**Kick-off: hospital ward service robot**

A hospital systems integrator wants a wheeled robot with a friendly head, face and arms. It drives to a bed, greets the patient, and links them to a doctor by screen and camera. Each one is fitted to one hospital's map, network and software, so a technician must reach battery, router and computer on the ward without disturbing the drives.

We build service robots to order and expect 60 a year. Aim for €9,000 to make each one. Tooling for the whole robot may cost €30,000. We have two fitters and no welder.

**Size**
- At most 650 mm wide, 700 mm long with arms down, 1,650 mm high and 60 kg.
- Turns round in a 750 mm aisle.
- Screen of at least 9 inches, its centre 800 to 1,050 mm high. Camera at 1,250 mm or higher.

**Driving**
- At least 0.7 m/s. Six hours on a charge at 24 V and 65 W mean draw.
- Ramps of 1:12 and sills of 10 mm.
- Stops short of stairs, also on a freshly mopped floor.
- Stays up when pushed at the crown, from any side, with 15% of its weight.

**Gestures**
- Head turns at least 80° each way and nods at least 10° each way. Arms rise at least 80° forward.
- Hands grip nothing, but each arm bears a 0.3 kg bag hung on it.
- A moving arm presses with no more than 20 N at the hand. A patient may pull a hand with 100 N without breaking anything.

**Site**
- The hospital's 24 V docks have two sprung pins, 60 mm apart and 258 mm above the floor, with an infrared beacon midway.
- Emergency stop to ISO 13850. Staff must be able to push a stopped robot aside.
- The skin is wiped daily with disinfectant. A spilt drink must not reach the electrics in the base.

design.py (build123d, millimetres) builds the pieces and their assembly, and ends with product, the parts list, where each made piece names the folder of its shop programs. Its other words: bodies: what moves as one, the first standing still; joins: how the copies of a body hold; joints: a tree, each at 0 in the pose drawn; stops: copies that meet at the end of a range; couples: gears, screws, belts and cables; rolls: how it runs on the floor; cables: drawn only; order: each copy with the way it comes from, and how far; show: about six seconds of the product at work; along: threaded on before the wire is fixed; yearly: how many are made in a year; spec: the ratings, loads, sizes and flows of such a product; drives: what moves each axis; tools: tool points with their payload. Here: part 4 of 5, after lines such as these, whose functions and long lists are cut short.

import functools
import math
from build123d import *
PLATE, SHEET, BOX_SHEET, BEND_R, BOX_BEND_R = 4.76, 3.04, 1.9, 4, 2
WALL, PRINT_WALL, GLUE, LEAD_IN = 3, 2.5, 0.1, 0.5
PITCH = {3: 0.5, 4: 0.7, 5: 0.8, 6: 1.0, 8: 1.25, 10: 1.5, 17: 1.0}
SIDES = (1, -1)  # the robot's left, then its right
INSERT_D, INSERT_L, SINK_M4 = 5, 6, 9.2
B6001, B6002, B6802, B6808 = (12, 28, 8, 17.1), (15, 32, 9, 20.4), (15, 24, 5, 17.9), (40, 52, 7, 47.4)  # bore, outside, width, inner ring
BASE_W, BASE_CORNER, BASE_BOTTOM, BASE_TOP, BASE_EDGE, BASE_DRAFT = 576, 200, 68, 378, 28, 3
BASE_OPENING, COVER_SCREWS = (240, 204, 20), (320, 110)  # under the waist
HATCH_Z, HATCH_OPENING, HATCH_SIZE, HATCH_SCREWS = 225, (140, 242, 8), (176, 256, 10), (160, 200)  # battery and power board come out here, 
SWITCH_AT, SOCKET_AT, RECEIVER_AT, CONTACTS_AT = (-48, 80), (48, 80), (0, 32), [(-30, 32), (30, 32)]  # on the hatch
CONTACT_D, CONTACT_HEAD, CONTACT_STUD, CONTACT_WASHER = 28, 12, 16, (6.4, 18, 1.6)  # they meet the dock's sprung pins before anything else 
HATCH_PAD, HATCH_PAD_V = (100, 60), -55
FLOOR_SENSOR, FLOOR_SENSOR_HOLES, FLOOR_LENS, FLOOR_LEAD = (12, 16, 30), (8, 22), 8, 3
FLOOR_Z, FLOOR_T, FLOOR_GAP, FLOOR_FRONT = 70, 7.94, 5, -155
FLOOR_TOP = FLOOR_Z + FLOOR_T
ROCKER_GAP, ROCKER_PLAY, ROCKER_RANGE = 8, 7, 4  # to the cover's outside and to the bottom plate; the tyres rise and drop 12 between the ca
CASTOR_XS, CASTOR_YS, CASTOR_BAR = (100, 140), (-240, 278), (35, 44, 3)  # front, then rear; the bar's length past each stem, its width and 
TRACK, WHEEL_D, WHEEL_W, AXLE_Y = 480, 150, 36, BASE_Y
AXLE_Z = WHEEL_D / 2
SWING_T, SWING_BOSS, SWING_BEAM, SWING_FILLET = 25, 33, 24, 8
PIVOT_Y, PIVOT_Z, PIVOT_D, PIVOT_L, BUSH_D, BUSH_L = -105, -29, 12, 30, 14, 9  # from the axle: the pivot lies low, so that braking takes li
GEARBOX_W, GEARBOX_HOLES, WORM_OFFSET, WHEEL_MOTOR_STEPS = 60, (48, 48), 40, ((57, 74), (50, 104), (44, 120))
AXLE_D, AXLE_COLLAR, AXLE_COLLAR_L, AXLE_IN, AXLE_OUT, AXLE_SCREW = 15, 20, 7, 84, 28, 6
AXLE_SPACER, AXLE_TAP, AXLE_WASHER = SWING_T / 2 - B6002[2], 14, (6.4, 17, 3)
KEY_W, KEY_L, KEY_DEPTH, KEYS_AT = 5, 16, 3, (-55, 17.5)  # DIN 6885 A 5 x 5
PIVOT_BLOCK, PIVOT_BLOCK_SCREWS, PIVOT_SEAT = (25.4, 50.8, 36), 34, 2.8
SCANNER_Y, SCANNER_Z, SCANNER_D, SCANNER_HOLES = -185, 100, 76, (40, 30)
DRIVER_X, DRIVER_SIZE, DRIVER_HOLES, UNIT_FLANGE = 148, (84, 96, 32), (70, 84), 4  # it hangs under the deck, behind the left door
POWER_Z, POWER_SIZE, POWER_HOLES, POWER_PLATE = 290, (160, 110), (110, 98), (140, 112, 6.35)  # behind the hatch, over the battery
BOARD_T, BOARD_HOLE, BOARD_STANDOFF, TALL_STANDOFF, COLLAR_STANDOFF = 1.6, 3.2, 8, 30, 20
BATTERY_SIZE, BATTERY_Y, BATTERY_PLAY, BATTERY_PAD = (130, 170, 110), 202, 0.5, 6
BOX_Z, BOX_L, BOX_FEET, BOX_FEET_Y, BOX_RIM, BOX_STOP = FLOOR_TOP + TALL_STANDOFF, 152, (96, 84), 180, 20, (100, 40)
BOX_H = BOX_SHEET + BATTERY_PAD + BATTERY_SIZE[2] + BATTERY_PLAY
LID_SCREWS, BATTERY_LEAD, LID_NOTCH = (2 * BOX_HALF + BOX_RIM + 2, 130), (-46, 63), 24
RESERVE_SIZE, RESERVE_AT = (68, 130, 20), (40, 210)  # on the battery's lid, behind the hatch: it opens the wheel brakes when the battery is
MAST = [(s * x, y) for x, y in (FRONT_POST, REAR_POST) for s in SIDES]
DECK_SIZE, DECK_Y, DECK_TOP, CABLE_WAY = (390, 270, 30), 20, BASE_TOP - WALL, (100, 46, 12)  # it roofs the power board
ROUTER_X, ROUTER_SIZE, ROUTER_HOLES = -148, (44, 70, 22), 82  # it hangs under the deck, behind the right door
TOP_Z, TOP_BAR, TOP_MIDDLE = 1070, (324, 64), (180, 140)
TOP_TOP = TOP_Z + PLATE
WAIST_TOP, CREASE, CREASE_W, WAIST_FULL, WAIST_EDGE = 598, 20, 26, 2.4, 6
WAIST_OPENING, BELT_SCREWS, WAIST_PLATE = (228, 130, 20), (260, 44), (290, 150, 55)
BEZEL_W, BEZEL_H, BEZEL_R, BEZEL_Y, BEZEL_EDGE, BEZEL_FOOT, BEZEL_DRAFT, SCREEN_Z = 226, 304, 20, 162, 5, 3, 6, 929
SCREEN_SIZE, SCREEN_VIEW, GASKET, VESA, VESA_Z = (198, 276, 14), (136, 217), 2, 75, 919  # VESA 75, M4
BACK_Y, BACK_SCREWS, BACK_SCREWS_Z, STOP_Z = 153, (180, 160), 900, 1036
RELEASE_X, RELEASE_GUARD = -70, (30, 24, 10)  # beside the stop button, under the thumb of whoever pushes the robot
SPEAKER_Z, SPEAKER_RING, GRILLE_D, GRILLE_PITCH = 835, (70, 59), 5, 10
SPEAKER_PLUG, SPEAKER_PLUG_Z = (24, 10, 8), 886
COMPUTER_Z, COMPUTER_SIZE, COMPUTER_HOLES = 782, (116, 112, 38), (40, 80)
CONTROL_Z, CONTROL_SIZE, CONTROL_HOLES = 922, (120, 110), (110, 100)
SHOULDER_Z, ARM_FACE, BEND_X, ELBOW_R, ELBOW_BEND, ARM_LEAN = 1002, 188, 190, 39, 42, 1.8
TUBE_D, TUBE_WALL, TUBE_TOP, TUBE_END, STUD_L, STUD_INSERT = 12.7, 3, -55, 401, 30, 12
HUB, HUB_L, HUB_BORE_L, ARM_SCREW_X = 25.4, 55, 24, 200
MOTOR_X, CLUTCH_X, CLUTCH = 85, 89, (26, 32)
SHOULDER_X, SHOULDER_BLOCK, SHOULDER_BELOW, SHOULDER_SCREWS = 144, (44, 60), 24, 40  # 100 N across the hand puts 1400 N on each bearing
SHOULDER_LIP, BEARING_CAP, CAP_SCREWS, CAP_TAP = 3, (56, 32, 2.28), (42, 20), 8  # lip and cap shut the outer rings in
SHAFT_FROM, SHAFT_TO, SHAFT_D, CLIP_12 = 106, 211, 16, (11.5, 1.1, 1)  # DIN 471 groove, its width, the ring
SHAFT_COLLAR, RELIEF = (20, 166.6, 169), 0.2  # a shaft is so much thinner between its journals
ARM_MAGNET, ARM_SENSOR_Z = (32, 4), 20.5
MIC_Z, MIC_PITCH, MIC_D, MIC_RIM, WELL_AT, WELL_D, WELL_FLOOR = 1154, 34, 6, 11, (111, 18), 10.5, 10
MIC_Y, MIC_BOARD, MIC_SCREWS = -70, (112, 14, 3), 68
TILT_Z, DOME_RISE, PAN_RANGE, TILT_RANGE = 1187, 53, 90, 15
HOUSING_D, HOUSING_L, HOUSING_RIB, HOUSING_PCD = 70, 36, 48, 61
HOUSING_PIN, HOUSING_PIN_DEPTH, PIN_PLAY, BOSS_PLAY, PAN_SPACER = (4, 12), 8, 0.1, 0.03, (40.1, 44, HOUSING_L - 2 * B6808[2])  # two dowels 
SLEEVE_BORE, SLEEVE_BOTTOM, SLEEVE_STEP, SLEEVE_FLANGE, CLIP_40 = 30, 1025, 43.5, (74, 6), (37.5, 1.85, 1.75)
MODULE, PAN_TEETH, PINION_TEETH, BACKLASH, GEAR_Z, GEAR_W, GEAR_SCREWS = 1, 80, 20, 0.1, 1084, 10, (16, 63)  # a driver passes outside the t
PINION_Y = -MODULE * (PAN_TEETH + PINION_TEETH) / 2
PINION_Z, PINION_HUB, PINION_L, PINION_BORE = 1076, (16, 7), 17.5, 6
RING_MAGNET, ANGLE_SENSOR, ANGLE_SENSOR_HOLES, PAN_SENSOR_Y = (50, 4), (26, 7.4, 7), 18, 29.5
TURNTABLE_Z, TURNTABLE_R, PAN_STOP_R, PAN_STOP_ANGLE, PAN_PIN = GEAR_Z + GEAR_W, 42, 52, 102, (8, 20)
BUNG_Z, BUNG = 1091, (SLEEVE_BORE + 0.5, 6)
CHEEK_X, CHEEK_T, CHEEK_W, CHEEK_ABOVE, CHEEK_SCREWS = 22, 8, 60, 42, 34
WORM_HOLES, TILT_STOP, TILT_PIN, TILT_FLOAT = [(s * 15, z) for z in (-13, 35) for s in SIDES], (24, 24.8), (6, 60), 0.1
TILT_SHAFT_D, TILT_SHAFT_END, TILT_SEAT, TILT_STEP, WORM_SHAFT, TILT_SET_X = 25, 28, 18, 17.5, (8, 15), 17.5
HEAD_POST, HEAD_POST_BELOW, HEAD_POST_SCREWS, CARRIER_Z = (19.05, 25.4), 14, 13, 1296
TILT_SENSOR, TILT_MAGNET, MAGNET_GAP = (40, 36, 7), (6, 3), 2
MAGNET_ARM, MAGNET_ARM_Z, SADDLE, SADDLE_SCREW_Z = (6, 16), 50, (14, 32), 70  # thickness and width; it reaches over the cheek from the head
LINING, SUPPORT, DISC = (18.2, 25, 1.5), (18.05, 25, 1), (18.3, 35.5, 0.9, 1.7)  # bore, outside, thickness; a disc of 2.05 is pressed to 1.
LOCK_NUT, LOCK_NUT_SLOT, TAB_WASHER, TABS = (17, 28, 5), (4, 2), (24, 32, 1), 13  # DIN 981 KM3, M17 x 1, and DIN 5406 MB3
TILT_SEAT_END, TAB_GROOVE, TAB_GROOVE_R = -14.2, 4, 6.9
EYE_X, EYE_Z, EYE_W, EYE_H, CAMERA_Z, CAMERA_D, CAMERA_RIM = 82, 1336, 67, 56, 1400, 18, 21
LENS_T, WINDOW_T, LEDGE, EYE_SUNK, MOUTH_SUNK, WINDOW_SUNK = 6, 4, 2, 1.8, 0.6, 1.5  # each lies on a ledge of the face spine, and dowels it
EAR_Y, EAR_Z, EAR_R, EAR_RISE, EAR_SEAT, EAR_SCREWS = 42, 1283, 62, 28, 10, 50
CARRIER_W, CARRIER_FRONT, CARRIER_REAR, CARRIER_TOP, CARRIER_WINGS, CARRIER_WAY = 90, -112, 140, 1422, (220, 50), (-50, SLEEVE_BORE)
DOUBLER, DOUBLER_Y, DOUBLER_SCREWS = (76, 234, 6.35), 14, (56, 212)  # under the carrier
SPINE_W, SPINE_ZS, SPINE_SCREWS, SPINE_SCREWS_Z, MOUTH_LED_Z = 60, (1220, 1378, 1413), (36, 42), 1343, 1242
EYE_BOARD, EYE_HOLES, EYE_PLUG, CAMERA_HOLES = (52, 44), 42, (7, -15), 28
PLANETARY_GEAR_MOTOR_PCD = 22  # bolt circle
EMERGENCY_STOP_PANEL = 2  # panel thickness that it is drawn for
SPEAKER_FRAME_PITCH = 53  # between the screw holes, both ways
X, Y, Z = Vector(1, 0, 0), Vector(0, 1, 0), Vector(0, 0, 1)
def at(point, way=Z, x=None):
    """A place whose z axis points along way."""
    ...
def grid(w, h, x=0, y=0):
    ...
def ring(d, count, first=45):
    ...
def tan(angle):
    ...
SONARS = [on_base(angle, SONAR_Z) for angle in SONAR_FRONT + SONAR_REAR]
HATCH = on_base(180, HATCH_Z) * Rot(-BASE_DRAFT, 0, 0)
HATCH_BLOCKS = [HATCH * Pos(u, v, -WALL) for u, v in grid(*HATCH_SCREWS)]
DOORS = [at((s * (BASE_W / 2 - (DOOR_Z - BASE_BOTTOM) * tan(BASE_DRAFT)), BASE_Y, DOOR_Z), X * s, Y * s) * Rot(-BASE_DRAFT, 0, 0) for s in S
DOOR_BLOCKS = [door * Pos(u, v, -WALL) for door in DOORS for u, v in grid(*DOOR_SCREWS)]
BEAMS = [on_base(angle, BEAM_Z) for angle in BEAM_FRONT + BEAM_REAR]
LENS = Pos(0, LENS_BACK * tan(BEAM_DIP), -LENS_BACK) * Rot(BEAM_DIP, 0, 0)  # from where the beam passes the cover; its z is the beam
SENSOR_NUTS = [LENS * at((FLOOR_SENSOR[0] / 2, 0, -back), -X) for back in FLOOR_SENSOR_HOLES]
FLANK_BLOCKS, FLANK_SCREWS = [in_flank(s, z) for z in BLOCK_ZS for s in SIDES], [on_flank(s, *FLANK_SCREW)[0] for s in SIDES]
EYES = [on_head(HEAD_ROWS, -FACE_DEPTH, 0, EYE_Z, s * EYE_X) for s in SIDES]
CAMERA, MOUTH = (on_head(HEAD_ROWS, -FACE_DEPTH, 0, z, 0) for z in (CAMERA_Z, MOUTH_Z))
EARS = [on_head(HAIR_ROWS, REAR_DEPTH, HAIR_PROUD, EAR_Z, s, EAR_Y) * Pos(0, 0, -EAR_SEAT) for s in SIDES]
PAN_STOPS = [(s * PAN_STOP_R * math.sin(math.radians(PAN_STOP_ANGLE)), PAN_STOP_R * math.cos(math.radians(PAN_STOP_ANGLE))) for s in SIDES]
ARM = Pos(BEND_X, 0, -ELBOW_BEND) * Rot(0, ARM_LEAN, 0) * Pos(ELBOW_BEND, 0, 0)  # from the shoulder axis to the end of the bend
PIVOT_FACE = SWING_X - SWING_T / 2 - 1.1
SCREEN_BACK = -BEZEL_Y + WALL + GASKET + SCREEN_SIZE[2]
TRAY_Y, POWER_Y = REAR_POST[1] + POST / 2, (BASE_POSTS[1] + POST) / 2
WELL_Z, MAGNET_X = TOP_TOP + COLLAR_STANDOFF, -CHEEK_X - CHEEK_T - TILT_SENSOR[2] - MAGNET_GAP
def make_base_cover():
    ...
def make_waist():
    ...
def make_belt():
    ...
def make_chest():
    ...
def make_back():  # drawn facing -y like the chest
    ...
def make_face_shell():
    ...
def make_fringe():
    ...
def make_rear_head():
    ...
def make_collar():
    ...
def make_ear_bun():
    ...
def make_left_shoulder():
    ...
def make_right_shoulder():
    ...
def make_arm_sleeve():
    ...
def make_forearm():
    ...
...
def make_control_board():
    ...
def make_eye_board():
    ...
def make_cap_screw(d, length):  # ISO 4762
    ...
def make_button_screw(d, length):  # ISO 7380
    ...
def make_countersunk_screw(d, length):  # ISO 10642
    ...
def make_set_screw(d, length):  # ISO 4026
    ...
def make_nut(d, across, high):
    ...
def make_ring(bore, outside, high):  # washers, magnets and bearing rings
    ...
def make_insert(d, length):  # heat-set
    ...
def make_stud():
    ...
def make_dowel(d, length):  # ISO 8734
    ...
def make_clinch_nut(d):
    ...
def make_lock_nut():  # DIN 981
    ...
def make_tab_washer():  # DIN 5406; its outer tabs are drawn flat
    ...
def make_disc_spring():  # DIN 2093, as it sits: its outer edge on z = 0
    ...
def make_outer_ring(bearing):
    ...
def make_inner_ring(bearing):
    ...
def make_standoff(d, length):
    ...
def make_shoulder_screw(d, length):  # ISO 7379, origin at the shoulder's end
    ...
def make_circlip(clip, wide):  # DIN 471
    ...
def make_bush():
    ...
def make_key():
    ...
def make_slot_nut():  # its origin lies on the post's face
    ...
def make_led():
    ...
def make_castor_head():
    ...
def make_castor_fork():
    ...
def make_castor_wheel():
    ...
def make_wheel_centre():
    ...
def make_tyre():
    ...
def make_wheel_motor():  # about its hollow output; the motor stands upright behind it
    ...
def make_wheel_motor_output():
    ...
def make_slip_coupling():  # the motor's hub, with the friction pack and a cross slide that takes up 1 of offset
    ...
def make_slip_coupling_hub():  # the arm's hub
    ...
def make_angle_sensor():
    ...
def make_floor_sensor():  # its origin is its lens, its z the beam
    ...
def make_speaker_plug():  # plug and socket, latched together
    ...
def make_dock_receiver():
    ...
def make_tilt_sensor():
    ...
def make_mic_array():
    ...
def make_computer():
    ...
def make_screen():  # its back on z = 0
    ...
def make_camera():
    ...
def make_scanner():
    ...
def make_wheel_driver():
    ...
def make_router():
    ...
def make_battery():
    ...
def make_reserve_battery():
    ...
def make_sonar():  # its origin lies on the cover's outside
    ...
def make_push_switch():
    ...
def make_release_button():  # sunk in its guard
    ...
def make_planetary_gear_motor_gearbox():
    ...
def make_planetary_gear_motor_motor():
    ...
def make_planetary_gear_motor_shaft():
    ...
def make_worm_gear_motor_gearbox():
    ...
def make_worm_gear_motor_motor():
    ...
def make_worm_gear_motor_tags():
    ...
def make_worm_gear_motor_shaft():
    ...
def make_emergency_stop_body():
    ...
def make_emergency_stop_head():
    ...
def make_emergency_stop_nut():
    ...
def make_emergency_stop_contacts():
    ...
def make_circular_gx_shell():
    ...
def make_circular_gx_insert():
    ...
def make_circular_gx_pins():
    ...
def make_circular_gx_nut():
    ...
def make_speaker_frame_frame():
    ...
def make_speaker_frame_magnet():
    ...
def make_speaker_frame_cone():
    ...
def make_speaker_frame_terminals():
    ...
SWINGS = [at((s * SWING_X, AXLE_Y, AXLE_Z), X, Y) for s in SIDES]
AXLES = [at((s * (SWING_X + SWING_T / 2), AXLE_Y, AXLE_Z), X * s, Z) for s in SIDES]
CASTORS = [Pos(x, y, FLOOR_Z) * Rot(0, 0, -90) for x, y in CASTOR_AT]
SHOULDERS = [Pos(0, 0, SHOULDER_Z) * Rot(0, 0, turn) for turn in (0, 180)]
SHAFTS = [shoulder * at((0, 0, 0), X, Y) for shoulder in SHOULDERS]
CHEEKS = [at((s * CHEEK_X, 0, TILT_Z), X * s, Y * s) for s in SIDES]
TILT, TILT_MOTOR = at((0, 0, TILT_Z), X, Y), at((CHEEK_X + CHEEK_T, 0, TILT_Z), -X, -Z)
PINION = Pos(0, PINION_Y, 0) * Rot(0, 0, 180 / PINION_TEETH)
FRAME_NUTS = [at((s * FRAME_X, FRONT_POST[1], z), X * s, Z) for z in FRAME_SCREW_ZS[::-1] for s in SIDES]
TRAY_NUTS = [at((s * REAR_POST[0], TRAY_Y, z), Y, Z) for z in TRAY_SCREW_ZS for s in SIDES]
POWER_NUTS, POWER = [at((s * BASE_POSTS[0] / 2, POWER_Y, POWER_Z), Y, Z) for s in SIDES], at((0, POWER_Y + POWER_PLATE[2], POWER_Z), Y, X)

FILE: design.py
SPINE_NUTS = [at((x, CARRIER_FRONT, z), Y) for x, z in grid(*SPINE_SCREWS, 0, SPINE_SCREWS_Z)]
EAR_NUTS = [ear * at((s * EAR_SCREWS / 2, 0, 0), -Z) for ear in EARS for s in SIDES]
STOP, RELEASE, SPEAKER = at((0, BACK_Y, STOP_Z), Y, X), at((RELEASE_X, BACK_Y, STOP_Z), Y, X), at((0, BACK_Y - 2 * WALL - 2, SPEAKER_Z), Y, X)
SHOULDER_MOTORS = [shoulder * at((MOTOR_X, 0, 0), X, Z) for shoulder in SHOULDERS]
LID_Z, DECK_BOTTOM, GEARBOX_AT = BOX_Z + BOX_H, DECK_TOP - PLATE, -SWING_T - GEARBOX_W / 2
TUBE_SET_X = ARM.position.X - ARM.position.Z * tan(ARM_LEAN) - TUBE_D / 2 - 0.06


def above(points, z):
    return [Pos(x, y, z) for x, y in points]


def beneath(points, z):
    return [at((x, y, z), -Z) for x, y in points]


def facing(points, y, way):
    return [at((x, y, z), way, X) for x, z in points]


def placed(piece, places):
    return [place * piece for place in places]


if __name__ == "__main__":
    insert, post_screw, rise = make_insert(4, INSERT_L), make_button_screw(5, 16), BOARD_STANDOFF + BOARD_T
    m3x6, m3x8, m4x8, m4x12 = make_button_screw(3, 6), make_button_screw(3, 8), make_button_screw(4, 8), make_button_screw(4, 12)
    assembly = Compound(children=[
        Pos(0, 0, FLOOR_Z) * make_bottom_plate(),  # Bottom plate-1
        Pos(0, 0, FLOOR_Z) * make_rocker_plate(),  # Rocker plate-1
        *placed(make_cap_screw(6, 16), above(NOSE_SCREWS_AT, FLOOR_Z + PLATE)),  # Rocker screw
        Pos(0, CASTOR_YS[0], FLOOR_Z + PLATE) * make_castor_bar(),  # Castor bar-1
        *placed(make_castor_head(), CASTORS),  # Castor head
        *placed(make_castor_fork(), CASTORS),  # Castor fork
        *placed(make_castor_wheel(), CASTORS),  # Castor wheel
        *placed(make_nut(10, 16, 5), above(CASTOR_AT[:2], FLOOR_Z + 2 * PLATE) + above(CASTOR_AT[2:], FLOOR_TOP)),  # Castor nut
        *placed(make_pivot_block(), [at((x, y, FLOOR_Z), -Z, X * x) for x, y in PIVOT_BLOCK_AT]),  # Pivot block
        *placed(make_cap_screw(6, 20), above(PIVOT_SCREWS_AT, FLOOR_TOP)),  # Pivot block screw
        *placed(make_swing_arm(), SWINGS),  # Swing arm
        *placed(make_bush(), [swing * at((PIVOT_Y, PIVOT_Z, s * SWING_T / 2), Z * s) for swing in SWINGS for s in SIDES]),  # Pivot bush
        *placed(make_shoulder_screw(PIVOT_D, PIVOT_L), [at((s * (PIVOT_FACE - PIVOT_SEAT), AXLE_Y + PIVOT_Y, AXLE_Z + PIVOT_Z), X * s) for s in SIDES]),  # Pivot screw
        *placed(make_outer_ring(B6002), [swing * Pos(0, 0, z) for swing in SWINGS for z in (-B6002[2], AXLE_SPACER)]),  # Axle bearing outer
        *placed(make_inner_ring(B6002), [swing * Pos(0, 0, z) for swing in SWINGS for z in (-B6002[2], AXLE_SPACER)]),  # Axle bearing inner
        *placed(make_hub_spacer(), SWINGS),  # Hub spacer
        *placed(make_axle_spacer(), [swing * Pos(0, 0, z) for swing in SWINGS for z in (0, -SWING_T / 2)]),  # Axle spacer
        *placed(make_axle(), AXLES),  # Axle
        *placed(make_key(), [axle * at((AXLE_D / 2 - KEY_DEPTH, 0, z), X, Z) for axle in AXLES for z in KEYS_AT]),  # Key
        *placed(make_wheel_motor(), [Pos((axle * Pos(0, 0, GEARBOX_AT)).position) for axle in AXLES]),  # Wheel motor
        *placed(make_wheel_motor_output(), [axle * Pos(0, 0, GEARBOX_AT) for axle in AXLES]),  # Wheel motor output
        *placed(make_cap_screw(5, 35), [axle * Pos(u, v, 0) for axle in AXLES for u, v in grid(*GEARBOX_HOLES)]),  # Gearbox screw
        *placed(make_wheel_centre(), [axle * Pos(0, 0, AXLE_COLLAR_L + WHEEL_W / 2) for axle in AXLES]),  # Wheel centre

        *placed(make_tyre(), [axle * Pos(0, 0, AXLE_COLLAR_L + WHEEL_W / 2) for axle in AXLES]),  # Tyre
        *placed(make_ring(*AXLE_WASHER), ends := [axle * at(Z * z, Z * z) for axle in AXLES for z in (-AXLE_IN - 1, AXLE_OUT + 1)]),  # Axle washer
        *placed(make_button_screw(6, 16), [end * Pos(0, 0, AXLE_WASHER[2]) for end in ends]),  # Axle screw
        *placed(make_bump_pad(), beneath(BUMP_AT, FLOOR_Z)),  # Bump pad
        Pos(0, SCANNER_Y, FLOOR_TOP) * make_scanner_bracket(),  # Scanner bracket-1
        Pos(0, SCANNER_Y, SCANNER_Z) * make_scanner(),  # Laser scanner-1
        *placed(m3x8, beneath(grid(*SCANNER_HOLES, 0, SCANNER_Y), SCANNER_Z - SHEET)),  # Scanner screw
        *placed(m4x8, above(FLOOR_M4[:2], FLOOR_TOP + SHEET)),  # Floor screw
        *placed(make_standoff(3, BOARD_STANDOFF), [POWER * Pos(u, v) for u, v in grid(*POWER_HOLES)] + facing(grid(*CONTROL_HOLES, 0, CONTROL_Z), TRAY_Y + SHEET, Y) + facing(EYE_SCREWS_AT, CARRIER_FRONT, -Y)),  # Board standoff
        POWER * Pos(0, 0, -POWER_PLATE[2]) * make_power_plate(),  # Power plate-1
        *placed(make_button_screw(5, 12), [place * Pos(0, 0, POWER_PLATE[2]) for place in POWER_NUTS]),  # Power plate screw
        POWER * Pos(0, 0, BOARD_STANDOFF) * make_power_board(),  # Power board-1
        at((0, TRAY_Y + SHEET + BOARD_STANDOFF, CONTROL_Z), Y, -X) * make_control_board(),  # Control board-1
        *placed(make_eye_board(), facing([(s * EYE_X, EYE_Z) for s in SIDES], CARRIER_FRONT - BOARD_STANDOFF, -Y)),  # Eye board
        *placed(m3x6, [POWER * Pos(u, v, rise) for u, v in grid(*POWER_HOLES)] + facing(grid(*CONTROL_HOLES, 0, CONTROL_Z), TRAY_Y + SHEET + rise, Y) + facing(EYE_SCREWS_AT, CARRIER_FRONT - rise, -Y)),  # Board screw
        *placed(make_standoff(4, TALL_STANDOFF), above(FLOOR_M4[2:], FLOOR_TOP)),  # Tall standoff
        Pos(0, BATTERY_Y, BOX_Z) * make_battery_box(),  # Battery box-1
        *placed(m4x8, above(FLOOR_M4[2:], BOX_Z + BOX_SHEET)),  # Box screw
        Pos(0, BATTERY_Y, BOX_Z + BOX_SHEET) * make_battery_pad(),  # Battery pad-1
        Pos(0, BATTERY_Y, BOX_Z + BOX_SHEET + BATTERY_PAD) * make_battery(),  # Battery-1
        Pos(0, BATTERY_Y, LID_Z) * make_battery_lid(),  # Battery lid-1
        Pos(*RESERVE_AT, LID_Z + BOX_SHEET) * make_reserve_battery(),  # Reserve battery-1
        *placed(m3x6, above(grid(*LID_SCREWS, 0, BATTERY_Y), LID_Z + BOX_SHEET)),  # Lid screw
        *placed(make_clinch_nut(3), beneath(grid(*LID_SCREWS, 0, BATTERY_Y), LID_Z - BOX_SHEET)),  # Lid nut
        *placed(make_base_post(), above(BASE_POST_AT, FLOOR_TOP)),  # Base post
        Pos(0, 0, DECK_BOTTOM) * make_deck(),  # Deck-1
        *placed(make_mast_post(), above(MAST, DECK_TOP)),  # Mast post
        *placed(make_waist_post(), above(WAIST_POST_AT, DECK_TOP)),  # Waist post
        *placed(make_button_screw(5, 20), beneath(BASE_POST_AT, FLOOR_Z)),  # Base post screw
        *placed(post_screw, above(BASE_POST_AT, DECK_TOP)),  # Deck screw
        *placed(post_screw, beneath(MAST + WAIST_POST_AT, DECK_BOTTOM) + above(WAIST_POST_AT, WAIST_TOP - WALL) + above(MAST, TOP_TOP)),  # Mast screw
        at((DRIVER_X, 0, DECK_BOTTOM), -Z, X) * make_wheel_driver(),  # Wheel driver-1
        *placed(m4x8, beneath(DRIVER_SCREWS_AT, DECK_BOTTOM - UNIT_FLANGE)),  # Driver screw
        at((ROUTER_X, 0, DECK_BOTTOM), -Z, X) * make_router(),  # Router-1
        *placed(m3x8, beneath(ROUTER_AT, DECK_BOTTOM - UNIT_FLANGE)),  # Router screw
        make_base_cover(),  # Base cover-1
        *placed(m4x8, above(grid(*COVER_SCREWS), BASE_TOP)),  # Cover screw
        *placed(make_sonar(), SONARS),  # Ultrasonic sensor
        *placed(make_sensor_bracket(), BEAMS),  # Sensor bracket
        *placed(make_insert(3, 4), nuts := [beam * nut for beam in BEAMS for nut in SENSOR_NUTS]),  # Sensor insert
        *placed(make_floor_sensor(), [beam * LENS for beam in BEAMS]),  # Floor sensor
        *placed(make_button_screw(3, 16), [nut * Pos(0, 0, FLOOR_SENSOR[0]) for nut in nuts]),  # Floor sensor screw
        *placed(make_shell_block(), HATCH_BLOCKS + DOOR_BLOCKS),  # Shell block
        *placed(insert, HATCH_BLOCKS + FLANK_BLOCKS + SPINE_NUTS + EAR_NUTS + DOOR_BLOCKS + [place * Pos(0, 0, -WALL) for place in FLANK_SCREWS]),  # Insert
        *placed(make_side_door(), DOORS),  # Side door
        *placed(m4x12, [block * Pos(0, 0, 2 * WALL) for block in DOOR_BLOCKS]),  # Door screw
        HATCH * make_hatch(),  # Hatch-1
        HATCH * Pos(0, HATCH_PAD_V, 0) * Rot(180, 0, 0) * make_hatch_pad(),  # Hatch pad-1
        *placed(m4x12, [HATCH * Pos(u, v, WALL) for u, v in grid(*HATCH_SCREWS)]),  # Hatch screw
        HATCH * Pos(*SWITCH_AT, WALL) * make_push_switch(),  # Main switch-1
        HATCH * Pos(*SWITCH_AT, -3) * make_nut(22, 25, 3),  # Main switch nut-1
        HATCH * Pos(*RECEIVER_AT, WALL) * make_dock_receiver(),  # Dock receiver-1
        HATCH * Pos(*RECEIVER_AT, -3) * make_nut(12, 15, 3),  # Dock receiver nut-1
        HATCH * Pos(*SOCKET_AT) * make_circular_gx_shell(),  # Charge socket-1
        HATCH * Pos(*SOCKET_AT) * make_circular_gx_insert(),  # Charge socket insert-1
        HATCH * Pos(*SOCKET_AT) * make_circular_gx_pins(),  # Charge socket pins-1
        HATCH * Pos(*SOCKET_AT, WALL - 2) * make_circular_gx_nut(),  # Charge socket nut-1
        *placed(make_dock_contact(), [HATCH * Pos(u, v, WALL) for u, v in CONTACTS_AT]),  # Dock contact
        *placed(make_ring(*CONTACT_WASHER), washers := [HATCH * Pos(u, v, -CONTACT_WASHER[2]) for u, v in CONTACTS_AT]),  # Contact washer
        *placed(make_nut(6, 10, 5.2), [washer * Pos(0, 0, -5.2) for washer in washers]),  # Contact nut
        Pos(0, 0, WAIST_TOP - WALL - PLATE) * make_waist_plate(),  # Waist plate-1
        *placed(make_cable_comb(), [Pos(0, 0, z) for z in (DECK_TOP, WAIST_TOP - WALL)]),  # Cable comb
        make_waist(),  # Waist-1
        make_belt(),  # Belt-1
        *placed(m4x12, above(grid(*BELT_SCREWS), WAIST_TOP + WALL)),  # Belt screw
        *placed(make_slot_nut(), FRAME_NUTS + TRAY_NUTS + POWER_NUTS),  # Slot nut
        *placed(make_button_screw(5, 8), [place * Pos(0, 0, SHEET) for place in FRAME_NUTS + TRAY_NUTS]),  # Slot screw
        make_screen_frame(),  # Screen frame-1
        at((0, SCREEN_BACK, SCREEN_Z), -Y, X) * make_screen(),  # Touchscreen-1
        at((0, SCREEN_BACK - SCREEN_SIZE[2], SCREEN_Z), -Y, X) * make_screen_gasket(),  # Screen gasket-1
        *placed(m4x8, facing(grid(VESA, VESA, 0, VESA_Z), SCREEN_BACK + SHEET, Y)),  # Screen screw
        make_chest(),  # Chest-1
        make_left_trunk_lip(),  # Left trunk lip-1
        make_right_trunk_lip(),  # Right trunk lip-1
        *placed(m4x8, [place * Pos(0, 0, SHEET) for place in FLANK_BLOCKS]),  # Chest screw
        make_tray(),  # Tray-1
        at((0, TRAY_Y + SHEET, COMPUTER_Z), Y, X) * make_computer(),  # Computer-1
        *placed(m3x8, facing(grid(*COMPUTER_HOLES, 0, COMPUTER_Z), TRAY_Y, -Y)),  # Computer screw
        Rot(0, 0, 180) * make_back(),  # Back-1
        *placed(m4x8, facing(grid(*BACK_SCREWS, 0, BACK_SCREWS_Z), BACK_Y, Y) + FLANK_SCREWS),  # Back screw
        *placed(make_clinch_nut(4), facing(grid(*BACK_SCREWS, 0, BACK_SCREWS_Z), BACK_Y - WALL - SHEET, -Y) + beneath(BRACKET_SCREWS_AT, TOP_Z - SHEET) + facing(REAR_SCREWS_AT, CARRIER_REAR - SHEET, -Y)),  # Clinch nut
        SPEAKER * Pos(0, 0, 2) * make_speaker_ring(),  # Speaker ring-1
        SPEAKER * make_speaker_frame_frame(),  # Loudspeaker-1
        SPEAKER * make_speaker_frame_magnet(),  # Loudspeaker magnet-1
        SPEAKER * make_speaker_frame_cone(),  # Loudspeaker cone-1
        SPEAKER * make_speaker_frame_terminals(),  # Loudspeaker terminals-1
        *placed(make_button_screw(3, 12), facing(grid(SPEAKER_FRAME_PITCH, SPEAKER_FRAME_PITCH, 0, SPEAKER_Z), BACK_Y, Y)),  # Speaker screw
        *placed(make_nut(3, 5.5, 2.4), [SPEAKER * Pos(u, v, -2.4) for u, v in grid(SPEAKER_FRAME_PITCH, SPEAKER_FRAME_PITCH)]),  # Speaker nut
        at((0, BACK_Y - WALL, SPEAKER_PLUG_Z), -Y, X) * make_speaker_plug(),  # Speaker plug-1
        RELEASE * make_release_button(),  # Brake release switch-1
        RELEASE * Pos(0, 0, -WALL - 3) * make_nut(22, 25, 3),  # Brake release switch nut-1
        STOP * make_emergency_stop_body(),  # Stop button-1
        STOP * make_emergency_stop_head(),  # Stop button head-1
        STOP * Pos(0, 0, EMERGENCY_STOP_PANEL - WALL) * make_emergency_stop_nut(),  # Stop button nut-1
        STOP * make_emergency_stop_contacts(),  # Stop contacts-1
        Pos(0, 0, TOP_Z) * make_top_plate(),  # Top plate-1
        *placed(make_motor_bracket(), SHOULDERS),  # Motor bracket
        *placed(make_button_screw(4, 10), above(BRACKET_SCREWS_AT, TOP_TOP)),  # Bracket screw
        *placed(make_worm_gear_motor_gearbox(), SHOULDER_MOTORS),  # Shoulder gearbox
        *placed(make_worm_gear_motor_motor(), SHOULDER_MOTORS),  # Shoulder motor
        *placed(make_worm_gear_motor_tags(), SHOULDER_MOTORS),  # Shoulder motor tags
        *placed(make_worm_gear_motor_shaft(), SHOULDER_MOTORS),  # Shoulder motor shaft
        *placed(m4x8, [place * Pos(u, -v, MOTOR_X + SHEET) for place in SHAFTS for u, v in WORM_HOLES]),  # Shoulder motor screw
        *placed(make_slip_coupling(), [place * Pos(0, 0, CLUTCH_X) for place in SHAFTS]),  # Slip coupling
        *placed(make_slip_coupling_hub(), [place * Pos(0, 0, CLUTCH_X) for place in SHAFTS]),  # Slip coupling hub
        *placed(make_shoulder_block(), [place * Pos(0, 0, SHOULDER_X) for place in SHAFTS]),  # Shoulder block
        *placed(make_button_screw(5, 12), above(SHOULDER_SCREWS_AT, TOP_TOP)),  # Shoulder block screw
        *placed(make_outer_ring(B6001), [place * Pos(0, 0, x) for place in SHAFTS for x in (SHAFT_STEP - B6001[2], CLIP_X)]),  # Shoulder bearing outer
        *placed(make_inner_ring(B6001), [place * Pos(0, 0, x) for place in SHAFTS for x in (SHAFT_STEP - B6001[2], CLIP_X)]),  # Shoulder bearing inner
        *placed(make_shoulder_spacer(), [place * Pos(0, 0, CLIP_X + B6001[2]) for place in SHAFTS]),  # Shoulder spacer
        *placed(make_shaft_spacer(), [place * Pos(0, 0, CLIP_X + B6001[2]) for place in SHAFTS]),  # Shaft spacer
        *placed(make_bearing_cap(), [place * Pos(0, 0, SHAFT_STEP) for place in SHAFTS]),  # Bearing cap
        *placed(m3x8, [place * Pos(u, v, SHAFT_STEP + BEARING_CAP[2]) for place in SHAFTS for u, v in grid(*CAP_SCREWS)]),  # Bearing cap screw
        *placed(make_shoulder_shaft(), SHAFTS),  # Shoulder shaft
        *placed(make_circlip(CLIP_12, 1.8), [place * Pos(0, 0, CLIP_X) for place in SHAFTS]),  # Shoulder circlip
        *placed(make_ring(SHAFT_D + GLUE, *ARM_MAGNET), [place * Pos(0, 0, SHAFT_COLLAR[2]) for place in SHAFTS]),  # Shoulder magnet
        *placed(make_angle_sensor(), [place * Pos(0, ARM_SENSOR_Z, SHAFT_STEP) for place in SHAFTS]),  # Shoulder sensor
        *placed(make_button_screw(3, 12), [place * Pos(s * ANGLE_SENSOR_HOLES / 2, ARM_SENSOR_Z, SHAFT_STEP + ANGLE_SENSOR[2]) for place in SHAFTS for s in SIDES]),  # Shoulder sensor screw
        *placed(make_gap_ring(), SHAFTS),  # Gap ring
        *placed(make_arm_hub(), SHOULDERS),  # Arm hub
        *placed(make_cap_screw(5, 25), [at((s * ARM_SCREW_X, HUB / 2, SHOULDER_Z), Y) for s in SIDES]),  # Arm screw
        *placed(make_set_screw(6, 8), [shoulder * at((TUBE_SET_X - 8, 0, 0), -X) for shoulder in SHOULDERS]),  # Tube set screw
        SHOULDERS[0] * make_left_shoulder(),  # Left shoulder-1
        SHOULDERS[1] * make_right_shoulder(),  # Right shoulder-1
        *placed(make_arm_tube(), arms := [shoulder * ARM for shoulder in SHOULDERS]),  # Arm tube
        *placed(make_arm_sleeve(), arms),  # Arm sleeve
        *placed(make_forearm(), arms),  # Forearm
        *placed(make_hand(), arms),  # Hand
        *placed(make_insert(8, STUD_INSERT), [arm * Pos(0, 0, -TUBE_END - 2) for arm in arms]),  # Hand insert
        *placed(make_stud(), [arm * Pos(0, 0, STUD_L - TUBE_END - 2 - STUD_INSERT) for arm in arms]),  # Hand stud
        Pos(0, 0, TOP_Z) * make_pan_housing(),  # Pan housing-1
        *placed(m4x12, above(ring(HOUSING_PCD, 4), TOP_TOP)),  # Pan housing screw
        *placed(make_dowel(*HOUSING_PIN), beneath(HOUSING_PINS_AT, TOP_Z + HOUSING_PIN[1] - HOUSING_PIN_DEPTH)),  # Pan housing pin
        *placed(make_outer_ring(B6808), [Pos(0, 0, z) for z in (TOP_Z - B6808[2], CLIP_Z)]),  # Pan bearing outer
        *placed(make_inner_ring(B6808), [Pos(0, 0, z) for z in (TOP_Z - B6808[2], CLIP_Z)]),  # Pan bearing inner
        Pos(0, 0, CLIP_Z + B6808[2]) * make_pan_spacer(),  # Pan spacer-1
        make_pan_sleeve(),  # Pan sleeve-1
        *placed(make_cable_bung(), [Pos(0, 0, BUNG_Z), Pos(0, CARRIER_WAY[0], CARRIER_Z + (SHEET - BUNG[1]) / 2)]),  # Cable bung
        Pos(0, 0, CLIP_Z) * make_circlip(CLIP_40, 4.4),  # Pan circlip-1
        Pos(0, 0, CLIP_Z - 7) * make_ring(B6808[0] + GLUE, *RING_MAGNET),  # Pan magnet-1
        at((0, PAN_SENSOR_Y, CLIP_Z), -Z, X) * make_angle_sensor(),  # Pan sensor-1
        *placed(make_button_screw(3, 12), beneath([(s * ANGLE_SENSOR_HOLES / 2, PAN_SENSOR_Y) for s in SIDES], CLIP_Z - ANGLE_SENSOR[2])),  # Pan sensor screw
        Pos(0, PINION_Y, TOP_Z) * make_planetary_gear_motor_gearbox(),  # Pan gearbox-1
        Pos(0, PINION_Y, TOP_Z) * make_planetary_gear_motor_motor(),  # Pan motor-1
        PINION * Pos(0, 0, TOP_Z) * make_planetary_gear_motor_shaft(),  # Pan motor shaft-1
        *placed(m3x8, above(PAN_MOTOR_SCREWS, TOP_TOP)),  # Pan motor screw
        PINION * Pos(0, 0, PINION_Z) * make_pinion(),  # Pinion-1
        PINION * at((7.5, 0, PINION_Z + PINION_HUB[1] / 2), X) * make_set_screw(3, 5),  # Pinion set screw-1
        Pos(0, 0, GEAR_Z) * make_pan_wheel(),  # Pan wheel-1
        Pos(0, 0, TURNTABLE_Z) * make_turntable(),  # Turntable-1
        *placed(make_cap_screw(4, 20), above(grid(*GEAR_SCREWS), TURNTABLE_Z + PLATE)),  # Turntable screw
        *placed(make_dowel(*PAN_PIN), beneath(PAN_STOPS, TOP_Z + PAN_PIN[1]) + above([(0, PAN_STOP_R)], TURNTABLE_Z + PLATE - PAN_PIN[1])),  # Pan stop pin
        *placed(make_cheek(), CHEEKS),  # Cheek
        *placed(make_countersunk_screw(4, 12), beneath(CHEEK_SCREWS_AT, TURNTABLE_Z + 0.12)),  # Cheek screw
        *placed(make_outer_ring(B6802), CHEEKS),  # Tilt bearing outer
        *placed(make_inner_ring(B6802), CHEEKS),  # Tilt bearing inner
        *placed(make_dowel(*TILT_PIN), [CHEEKS[1] * Pos(s * TILT_STOP[0], TILT_STOP[1], CHEEK_T - TILT_PIN[1]) for s in SIDES]),  # Tilt stop pin
        TILT_MOTOR * make_worm_gear_motor_gearbox(),  # Tilt gearbox-1
        TILT_MOTOR * make_worm_gear_motor_motor(),  # Tilt motor-1
        TILT_MOTOR * make_worm_gear_motor_tags(),  # Tilt motor tags-1
        TILT_MOTOR * Rot(0, 0, 90) * make_worm_gear_motor_shaft(),  # Tilt motor shaft-1
        CHEEKS[1] * Pos(0, 0, CHEEK_T) * make_tilt_sensor(),  # Tilt sensor-1
        *placed(make_cap_screw(4, 12), [CHEEKS[0] * at((u, v, 0), -Z) for u, v in WORM_HOLES] + [CHEEKS[1] * at((u, v, 0), -Z) for u, v in WORM_HOLES[:2]]),  # Tilt motor screw
        TILT * make_tilt_shaft(),  # Tilt shaft-1
        Pos(0, 0, TILT_Z) * make_magnet_arm(),  # Magnet arm-1
        at((-HEAD_POST[0] / 2 - MAGNET_ARM[0], 0, TILT_Z + SADDLE_SCREW_Z), -X) * m4x12,  # Magnet arm screw-1
        TILT * Pos(0, 0, MAGNET_X - TILT_MAGNET[1]) * make_ring(0, *TILT_MAGNET),  # Tilt magnet-1
        TILT * at((-11, 0, TILT_SET_X), -X) * make_set_screw(4, 8),  # Tilt set screw-1
        Pos(0, 0, TILT_Z) * make_head_post(),  # Head post-1
        TILT * Pos(0, 0, HEAD_POST[0] / 2) * make_ring(*LINING),  # Friction lining-1
        *placed(make_ring(*SUPPORT), [TILT * Pos(0, 0, z) for z in (DISCS_AT + DISC[3], TAB_WASHER_AT + TAB_WASHER[2])]),  # Support washer
        *placed(make_disc_spring(), [TILT * at(Z * DISCS_AT, Z * s) for s in SIDES]),  # Disc spring
        TILT * Pos(0, 0, TAB_WASHER_AT) * make_tab_washer(),  # Tab washer-1
        TILT * at(Z * TAB_WASHER_AT, -Z, X) * make_lock_nut(),  # Clutch nut-1
        *placed(make_button_screw(5, 20), above(HEAD_POST_AT, CARRIER_Z + SHEET)),  # Carrier screw
        *placed(make_standoff(4, COLLAR_STANDOFF), above(WELLS_AT, TOP_TOP)),  # Collar standoff
        make_collar(),  # Collar-1
        *placed(make_cap_screw(4, 16), above(WELLS_AT, WELL_Z + WELL_FLOOR)),  # Collar screw
        at((0, MIC_Y, MIC_Z), Y, X) * make_mic_array(),  # Microphone array-1
        *placed(make_insert(3, 4), facing(pair := [(s * MIC_SCREWS / 2, MIC_Z) for s in SIDES], MIC_Y, Y)),  # Microphone insert
        *placed(m3x6, facing(pair, MIC_Y + MIC_BOARD[2], Y)),  # Microphone screw
        make_head_carrier(),  # Head carrier-1
        Pos(0, 0, CARRIER_Z - DOUBLER[2]) * make_carrier_doubler(),  # Carrier doubler-1
        *placed(make_button_screw(4, 10), above(DOUBLER_SCREWS_AT, CARRIER_Z + SHEET)),  # Doubler screw
        at((0, CARRIER_FRONT, CAMERA_Z), -Y, X) * make_camera(),  # Camera-1
        *placed(m3x8, facing([(s * CAMERA_HOLES / 2, CAMERA_Z) for s in SIDES], CARRIER_FRONT + SHEET, Y)),  # Camera screw
        make_face_shell(),  # Face-1
        make_fringe(),  # Fringe-1
        make_face_spine(),  # Face spine-1
        make_seam_lip(),  # Seam lip-1
        *placed(m4x8, [place * Pos(0, 0, SHEET) for place in SPINE_NUTS]),  # Face screw
        *placed(make_eye_lens(), [eye * Pos(0, 0, -EYE_SUNK - LENS_T) for eye in EYES]),  # Eye lens
        MOUTH * Pos(0, 0, -MOUTH_SUNK - LENS_T) * make_mouth_lens(),  # Mouth lens-1
        at((0, CARRIER_FRONT + 1, MOUTH_LED_Z), -Y, X) * make_led(),  # Mouth lamp-1
        CAMERA * Pos(0, 0, -WINDOW_SUNK - WINDOW_T) * make_camera_window(),  # Camera window-1
        make_rear_head(),  # Rear head-1
        make_rear_block(),  # Rear block-1
        *placed(make_cap_screw(4, 12), facing(REAR_SCREWS_AT, CARRIER_REAR + 6, Y)),  # Rear head screw
        *placed(make_ear_bun(), EARS),  # Ear bun
        *placed(m4x8, [place * Pos(0, 0, WALL) for place in EAR_NUTS]),  # Ear screw
    ])


# ================================================================ The product
def n(name, *numbers):
    return [f"{name}-{k}" for k in numbers or (1,)]


def span(name, first, last):
    return n(name, *range(first, last + 1))


def share(side, **counts):
    """The copies of one side, 0 or 1, of pieces that have so many on each."""
    return [copy for name, count in counts.items() for copy in span(name.replace("_", " "), side * count + 1, (side + 1) * count)]


def put(copies, way=None, travel=40):
    return {"put": copies} if way is None else {"put": copies, "from": list(way), "travel": travel}


def over_belt(name, steps, way, travel):
    """A group whose feet are lifted over the belt's rim, and set down on the waist plate."""
    return [{"group": name, "steps": steps}, {"put": ["@" + name], "path": [list(way * 4), [0, 0, 2 * WALL + 2], list(way * travel)]}]


def group(name, steps, way, travel):
    return [{"group": name, "steps": steps}, put(["@" + name], way, travel)]


def out(place):
    return place.z_axis.direction


def thread(d, start, end, male=False, pitch=None):
    return {"male": male, "d": d, "pitch": pitch or PITCH[d], "from": list(start), "to": list(end)}


def tapped(d, points, depth):
    return [thread(d, (x, y, 0), (x, y, depth)) for x, y in points]


def made(material, finish, *names, **more):
    return {name: {"folder": name.lower().replace(" ", "_"), "material": material, "finish": finish, **more} for name in names}


def standard(what, *names, **more):
    return {name: {"bought": what, **more} for name in names}


def unit(what, material, finish, grams, *threads):
    return {"bought": what, "material": material, "finish": finish, "grams": grams, **({"threads": [t for some in threads for t in some]} if threads else {})}


WHITE, BLACK, BLUE = "#f2f1ec paint", "#161616 paint", "#4a7db8 paint"
CASTOR = "swivel castor, stem or bolt hole 50 x 18, M10 x 15, 40 kg"
WHEEL = "drive wheel 150 x 36, polyurethane on aluminium, keyed bore 15"
WHEEL_MOTOR = "brushless right-angle gear motor 24 V 60 W 3000 rpm, gearbox 30:1, keyed hollow output 15, with encoder and power-off brake 0.15 N m"
SHOULDER_GEAR_MOTOR = "worm gear motor 24 V 5 rpm, 7 N m, 58 x 40, shaft 8 mm"
COUPLING = "friction slip coupling 26 x 32 with cross slide and clamp hubs, bores 8 and 12, set to 4 N m"
PAN_MOTOR, TILT_GEAR_MOTOR = "planetary gear motor 28 mm, 24 V, 60 rpm, 0.6 N m", "worm gear motor 24 V 10 rpm, 3.5 N m, 58 x 40, shaft 8 mm"
PAN_BEARING, TILT_BEARING = "sealed ball bearing 6808-2RS C3, 40 x 52 x 7", "sealed ball bearing 6802-2RS C3, 15 x 24 x 5"
SHOULDER_BEARING, AXLE_BEARING = "sealed ball bearing 6001-2RS C3, 12 x 28 x 8", "sealed ball bearing 6002-2RS C3, 15 x 32 x 9"  # both rings are pressed
STOP_BUTTON = "emergency stop button 22 mm, 40 mm head, twist release, 2 NC"
MAIN_SWITCH, SOCKET = "latching push switch 22 mm, 24 V 20 A", "GX aviation connector, 16 mm panel socket, 3 pins, 125 V, 7 A"

RELEASE_SWITCH, RECEIVER = "momentary push button 22 mm with guard collar and ring lamp, 24 V 3 A", "infrared dock beacon receiver 5 V, I2C, M12 x 1 panel body"
OFF_AXIS = "off-axis magnetic angle sensor 5 V, analogue output"
LOUDSPEAKER = "full-range loudspeaker 66 x 66 x 33, 4 ohm, 5 W"

PIECES = {
    **made("ABS", WHITE, "Base cover", "Waist", "Belt", "Chest", "Back", "Face", "Hatch", "Side door"),
    **made("ABS", BLACK, "Fringe", "Rear head"),
    **made("ABS", "white plastic", "Shell block", "Speaker ring"),
    **made("PA12", WHITE, "Collar", "Left shoulder", "Right shoulder", "Forearm", "Hand"),
    **made("PA12", BLUE, "Arm sleeve"),
    **made("PA12", BLACK, "Ear bun"),
    **made("PA12", "black plastic", "Face spine", "Rear block", "Seam lip", "Magnet arm", "Sensor bracket"),
    **made("PA12", "white plastic", "Left trunk lip", "Right trunk lip"),
    **made("acrylic", "#0c0c0e plastic", "Eye lens"),
    **made("acrylic", "clear", "Camera window"),
    **made("acrylic", "#8e1c22 plastic", "Mouth lens"),
    **made("foam", "black foam", "Hatch pad", "Battery pad", "Screen gasket"),
    **made("rubber NR", "black rubber", "Bump pad", "Cable comb", "Cable bung"),
    **made("mild steel S235", "#3a3c3e paint", "Bottom plate", "Rocker plate"),
    **made("mild steel S235", "#1c2f66 paint", "Castor bar"),
    **made("steel DC01", "#3a3c3e paint", "Battery box", "Battery lid"),
    **made("aluminium 5052-H32", "aluminium", "Deck", "Waist plate", "Scanner bracket", "Screen frame", "Tray", "Motor bracket", "Head carrier", "Bearing cap"),
    **made("aluminium 6063-T6", "aluminium", "Base post", "Waist post", "Mast post"),
    **made("aluminium 6061-T6", "aluminium", "Top plate", "Turntable", "Power plate", "Swing arm", "Pivot block", "Shoulder block", "Cheek", "Head post", "Arm hub", "Pan housing", "Pan sleeve", "Hub spacer", "Shoulder spacer",
           "Shaft spacer", "Pan spacer", "Carrier doubler"),
    **made("aluminium 7075-T6", "aluminium", "Arm tube", threads=[thread(8, (0, 0, -TUBE_END), (0, 0, STUD_L - STUD_INSERT + 2 - TUBE_END))]),
    **made("steel C45", "blackened steel", "Axle", "Axle spacer"),
    **made("steel C45", "blackened steel", "Tilt shaft", threads=[thread(LOCK_NUT[0], (0, 0, -CHEEK_X), (0, 0, TILT_SEAT_END - 1), male=True)]),
    **made("alloy steel 42CrMo4", "blackened steel", "Shoulder shaft"),
    **made("acetal (POM)", "white plastic", "Pan wheel", "Gap ring"),
    **made("brass C360", "brass", "Pinion"),
    **made("brass C360", "nickel", "Dock contact", threads=[thread(6, (0, 0, -CONTACT_STUD), (0, 0, -2.5), male=True)]),
    **made("FR4", "green", "Power board", "Control board", "Eye board"),
    **standard("ISO7380 M3x6", "Board screw", "Lid screw", "Microphone screw"),
    **standard("ISO7380 M3x8", "Scanner screw", "Router screw", "Computer screw", "Pan motor screw", "Camera screw", "Bearing cap screw"),
    **standard("ISO7380 M3x12", "Pan sensor screw", "Speaker screw", "Shoulder sensor screw"),
    **standard("ISO7380 M3x16", "Floor sensor screw"),
    **standard("ISO7380 M4x8", "Floor screw", "Box screw", "Cover screw", "Screen screw", "Chest screw", "Back screw", "Face screw", "Ear screw", "Shoulder motor screw", "Driver screw"),
    **standard("ISO7380 M4x10", "Bracket screw", "Doubler screw"),
    **standard("ISO7380 M4x12", "Hatch screw", "Door screw", "Belt screw", "Pan housing screw", "Magnet arm screw"),
    **standard("ISO7380 M5x8", "Slot screw"),
    **standard("ISO7380 M5x12", "Shoulder block screw", "Power plate screw"),
    **standard("ISO7380 M5x16", "Deck screw", "Mast screw"),
    **standard("ISO7380 M5x20", "Base post screw", "Carrier screw"),
    **standard("ISO7380 M6x16", "Axle screw"),  # set with threadlocker, as are pivot, rocker, arm and set screws and the hand's stud
    **standard("ISO4762 M4x16", "Collar screw"),
    **standard("ISO4762 M4x12", "Tilt motor screw", "Rear head screw"),
    **standard("ISO4762 M4x20", "Turntable screw"),
    **standard("ISO4762 M5x25", "Arm screw"),
    **standard("ISO4762 M5x35", "Gearbox screw"),
    **standard("ISO4762 M6x16", "Rocker screw"),
    **standard("ISO4762 M6x20", "Pivot block screw"),
    **standard("ISO10642 M4x12", "Cheek screw"),
    **standard("ISO4026 M3x5", "Pinion set screw"),
    **standard("ISO4026 M4x8", "Tilt set screw"),
    **standard("ISO4026 M6x8", "Tube set screw"),
    **standard("ISO4032 M3", "Speaker nut"),
    **standard("ISO4032 M6", "Contact nut"),
    **standard("ISO4035 M10", "Castor nut"),
    **standard("CLINCH M3", "Lid nut"),
    **standard("CLINCH M4", "Clinch nut"),
    **standard("INSERT M3x4", "Microphone insert", "Sensor insert"),
    **standard("INSERT M4x6", "Insert"),
    **standard("INSERT M8x12", "Hand insert"),
    **standard("ROD M8x30", "Hand stud"),
    **standard("LED 5", "Mouth lamp"),
    **{name: unit(f"hardened dowel pin {d} m6 x {length}, steel, ISO 8734", "hardened steel, 60 HRC", "ground steel", round(d * d * length / 162, 1))
       for name, (d, length) in (("Pan stop pin", PAN_PIN), ("Tilt stop pin", TILT_PIN), ("Pan housing pin", HOUSING_PIN))},
    "Shoulder bearing outer": unit(SHOULDER_BEARING, "bearing steel", "ground steel", 15),
    "Shoulder bearing inner": unit(SHOULDER_BEARING, "bearing steel", "ground steel", 7),
    "Axle bearing outer": unit(AXLE_BEARING, "bearing steel", "ground steel", 20),
    "Axle bearing inner": unit(AXLE_BEARING, "bearing steel", "ground steel", 10),
    "Pan bearing outer": unit(PAN_BEARING, "bearing steel", "ground steel", 15),
    "Pan bearing inner": unit(PAN_BEARING, "bearing steel", "ground steel", 17),
    "Tilt bearing outer": unit(TILT_BEARING, "bearing steel", "ground steel", 4.5),
    "Tilt bearing inner": unit(TILT_BEARING, "bearing steel", "ground steel", 2.7),
    "Pivot bush": unit("flanged composite bush 12 x 14 x 9, flange 20", "mild steel strip with sintered bronze and PTFE lining", "tin-plated steel", 4),
    "Pivot screw": unit("shoulder screw 12 x 30, M10, ISO 7379, 12.9", "alloy steel 12.9", "blackened steel", 49, [thread(10, (0, 0, -3), (0, 0, -16), male=True)]),
    "Friction lining": unit("friction washer 18 x 25 x 1.5, moulded clutch lining", "phenolic", "dark grey", 0.7),
    "Support washer": unit("shim ring DIN 988 18 x 25 x 1, hardened", "spring steel", "bright steel", 1.8),
    "Disc spring": unit("disc spring DIN 2093 C, 35.5 x 18.3 x 0.9, 830 N", "spring steel 51CrV4", "blackened steel", 5.1),
    "Tab washer": unit("tab washer DIN 5406 MB3, 17 x 32 x 1", "mild steel", "bright steel", 3.2),
    "Clutch nut": unit("slotted lock nut DIN 981 KM3, M17 x 1, 28 x 5", "steel C45", "bright steel", 13, tapped(LOCK_NUT[0], [(0, 0)], LOCK_NUT[2])),
    "Key": unit("parallel key DIN6885 A 5 x 5 x 16, steel C45", "steel C45", "bright steel", 2.9),
    "Axle washer": unit("thick washer DIN 7349 M6, 17 x 3, zinc steel", "mild steel", "zinc steel", 4.6),
    "Contact washer": unit("large or penny washer ISO7093 M6, 18 x 1.6, zinc steel", "mild steel", "zinc steel", 2.8),
    "Shoulder circlip": unit("shaft circlip DIN 471 12 x 1, groove 11.5 x 1.1", "spring steel", "blackened spring steel", 0.5) | {"flexible": True},
    "Pan circlip": unit("shaft circlip DIN 471 40 x 1.75, groove 37.5 x 1.85", "spring steel", "blackened spring steel", 6) | {"flexible": True},
    "Slot nut": unit("slot nut M5 with spring ball, for 20 x 20 profile, slot 6", "mild steel", "zinc steel", 3.2, [thread(5, (0, 0, -0.8), (0, 0, -5))]),
    "Board standoff": unit("male-female hexagon standoff M3 x 8 + 6, 5.5 across flats, brass", "brass", "brass", 1.8, [thread(3, (0, 0, -0.75), (0, 0, -6), male=True), thread(3, (0, 0, 8), (0, 0, 2))]),
    "Tall standoff": unit("male-female hexagon standoff M4 x 30 + 8, 7 across flats, brass", "brass", "brass", 11, [thread(4, (0, 0, -1.05), (0, 0, -8), male=True), thread(4, (0, 0, 30), (0, 0, 22))]),
    "Collar standoff": unit("male-female hexagon standoff M4 x 20 + 8, 7 across flats, brass", "brass", "brass", 7, [thread(4, (0, 0, -1.05), (0, 0, -8), male=True), thread(4, (0, 0, 20), (0, 0, 12))]),
    "Castor head": unit(CASTOR, "zinc steel", "zinc steel", 37, [thread(10, (0, 0, 0), (0, 0, 15), male=True)]),
    "Castor fork": unit(CASTOR, "zinc steel", "zinc steel", 57),
    "Castor wheel": unit(CASTOR, "rubber", "grey", 32),
    "Wheel centre": unit(WHEEL, "aluminium", "aluminium", 330),
    "Tyre": unit(WHEEL, "polyurethane", "dark grey rubber", 230),
    "Wheel motor": unit(WHEEL_MOTOR, "aluminium and steel", "black paint", 2100, [thread(5, (s * GEARBOX_W / 2, y, z), (s * (GEARBOX_W / 2 - 12), y, z)) for y, z in grid(*GEARBOX_HOLES) for s in SIDES]),
    "Wheel motor output": unit(WHEEL_MOTOR, "steel", "steel", 120),
    "Shoulder gearbox": unit(SHOULDER_GEAR_MOTOR, "zinc alloy", "zinc alloy", 230, tapped(4, [(-v, u) for u, v in WORM_HOLES], -6)),
    "Shoulder motor": unit(SHOULDER_GEAR_MOTOR, "nickel steel", "nickel", 160),
    "Shoulder motor tags": unit(SHOULDER_GEAR_MOTOR, "brass", "brass", 0.22),
    "Shoulder motor shaft": unit(SHOULDER_GEAR_MOTOR, "steel", "steel", 18.7),
    "Slip coupling": unit(COUPLING, "steel", "steel", 45),
    "Slip coupling hub": unit(COUPLING, "steel", "steel", 40),
    "Pan gearbox": unit(PAN_MOTOR, "steel and zinc", "steel", 85.8, tapped(3, ring(PLANETARY_GEAR_MOTOR_PCD, 4), -5)),
    "Pan motor": unit(PAN_MOTOR, "zinc steel", "grey zinc steel", 85),
    "Pan motor shaft": unit(PAN_MOTOR, "steel C45", "steel", 5.3),
    "Tilt gearbox": unit(TILT_GEAR_MOTOR, "zinc alloy", "zinc alloy", 230, tapped(4, [(-v, u) for u, v in WORM_HOLES], -6)),
    "Tilt motor": unit(TILT_GEAR_MOTOR, "nickel steel", "nickel", 160),
    "Tilt motor tags": unit(TILT_GEAR_MOTOR, "brass", "brass", 0.22),
    "Tilt motor shaft": unit(TILT_GEAR_MOTOR, "steel", "steel", 18.7),
    "Shoulder magnet": unit("ring magnet 32 x 16 x 4, magnetised across its diameter", "neodymium", "nickel", 18),
    "Tilt magnet": unit("disc magnet 6 x 3, magnetised across its diameter", "neodymium", "nickel", 0.64),
    "Pan magnet": unit("ring magnet 50 x 40 x 4, magnetised across its diameter", "neodymium", "nickel", 21),
    "Shoulder sensor": unit(OFF_AXIS, "PA6", "black plastic", 4),
    "Pan sensor": unit(OFF_AXIS, "PA6", "black plastic", 4),
    "Tilt sensor": unit("on-axis magnetic angle sensor 5 V, analogue output", "PA6", "black plastic", 12, tapped(4, WORM_HOLES[:2], 6)),
    "Laser scanner": unit("laser scanner 360 deg, 12 m, 5 V 2.5 W, USB", "PC", "black plastic", 190, tapped(3, grid(*SCANNER_HOLES), 6)),
    "Ultrasonic sensor": unit("ultrasonic range sensor 5 V, twin transducers, I2C", "ABS", "black plastic", 18),
    "Floor sensor": unit("laser time-of-flight distance sensor 5 V, class 1, 2 deg beam, 0.1 to 2 m, push-pull pulse-width output at 250 Hz", "ABS", "black plastic", 12),
    "Dock receiver": unit(RECEIVER, "PC", "black plastic", 5, [thread(12, (0, 0, -18), (0, 0, -0.5), True, 1)]),
    "Dock receiver nut": unit(RECEIVER, "pa6", "black plastic", 0.4, [thread(12, (0, 0, 0), (0, 0, 3), False, 1)]),
    "Wheel driver": unit("dual brushless motor driver 24 V, 2 x 10 A, with serial port, enable input, brake outputs and brake release input", "aluminium", "black paint", 320),
    "Battery": unit("lithium-ion battery pack 24 V 20 Ah with protection board, thermistor and plug", "lithium cells in a case", "#27508f plastic", 4200),
    "Reserve battery": unit("lithium-ion battery pack 24 V 2.5 Ah, 130 x 68 x 20, with protection board and plug", "lithium cells in a case", "#27508f plastic", 350),
    "Router": unit("wireless router module 12 V 3 W", "ABS", "white plastic", 60),
    "Computer": unit("fanless computer 12 V 15 W with audio amplifier", "aluminium", "black paint", 650, tapped(3, grid(*COMPUTER_HOLES), 7)),
    "Touchscreen": unit("10.1 inch touch monitor 12 V 6 W, VESA 75", "glass and steel", "#07080a plastic", 850, tapped(4, grid(VESA, VESA, 0, VESA_Z - SCREEN_Z), 7)),
    "Camera": unit("USB camera module 1280 x 720, 5 V 1 W", "ABS", "black plastic", 25, tapped(3, [(s * CAMERA_HOLES / 2, 0) for s in SIDES], 6)),
    "Microphone array": unit("linear array of four microphones, USB, 5 V", "FR4", "black plastic", 12),
    "Loudspeaker": unit(LOUDSPEAKER, "zinc steel", "zinc steel", 88),
    "Loudspeaker magnet": unit(LOUDSPEAKER, "hard ferrite", "black ferrite", 47),
    "Loudspeaker cone": unit(LOUDSPEAKER, "paper", "black paper", 2.2) | {"flexible": True},
    "Loudspeaker terminals": unit(LOUDSPEAKER, "tinned brass on fibre board", "tin", 0.5),
    "Speaker plug": unit("latching in-line plug and socket, 2 pins, 3 A, with leads", "pa6", "black plastic", 2),
    "Stop button": unit(STOP_BUTTON, "pa6", "black plastic", 14, [thread(22, (0, 0, -13), (0, 0, -0.5), True, 1.5)]),
    "Stop button head": unit(STOP_BUTTON, "pa6", "red plastic", 14),
    "Stop button nut": unit(STOP_BUTTON, "pa6", "grey plastic", 4, [thread(22, (0, 0, -8), (0, 0, -2), False, 1.5)]),
    "Stop contacts": unit(STOP_BUTTON, "pa6", "grey plastic", 28),
    "Main switch": unit(MAIN_SWITCH, "stainless steel", "stainless steel", 32, [thread(22, (0, 0, -22), (0, 0, -0.5), True, 1)]),
    "Main switch nut": unit(MAIN_SWITCH, "brass", "nickel", 4, [thread(22, (0, 0, 0), (0, 0, 3), False, 1)]),
    "Brake release switch": unit(RELEASE_SWITCH, "stainless steel", "stainless steel", 32, [thread(22, (0, 0, -22), (0, 0, -0.5), True, 1)]),
    "Brake release switch nut": unit(RELEASE_SWITCH, "brass", "nickel", 4, [thread(22, (0, 0, 0), (0, 0, 3), False, 1)]),
    "Charge socket": unit(SOCKET, "zinc alloy, nickel plated", "nickel", 9.6, [thread(16, (0, 0, 0), (0, 0, 11.5), True, 1)]),
    "Charge socket insert": unit(SOCKET, "phenolic", "black plastic", 1.2),
    "Charge socket pins": unit(SOCKET, "brass, silver plated", "brass", 1.36),
    "Charge socket nut": unit(SOCKET, "brass, nickel plated", "nickel", 1.4, [thread(16, (0, 0, 2), (0, 0, 4), False, 1)]),
}

HANDS = ("left", "right")
BODIES = {"frame": ["Bottom plate-1"], "rocker": ["Rocker plate-1", "Castor bar-1", *n("Castor head", 1, 2), *n("Castor nut", 1, 2)]}
JOINS, DRIVES = [[pad, "Bottom plate-1", "glue"] for pad in span("Bump pad", 1, 4)], []
JOINTS = [{"name": "rocker", "type": "hinge", "on": "frame", "moves": "rocker", "at": [0, AXLE_Y + PIVOT_Y, AXLE_Z + PIVOT_Z], "axis": [1, 0, 0], "range": [-ROCKER_RANGE, ROCKER_RANGE],
           "holds_by": "load"}]  # the floor sets it
STOPS = [{"joint": "rocker", "at": angle, "between": ["Swing arm-1", pad]} for angle, pad in ((ROCKER_RANGE, "Bump pad-1"), (-ROCKER_RANGE, "Bump pad-3"))]
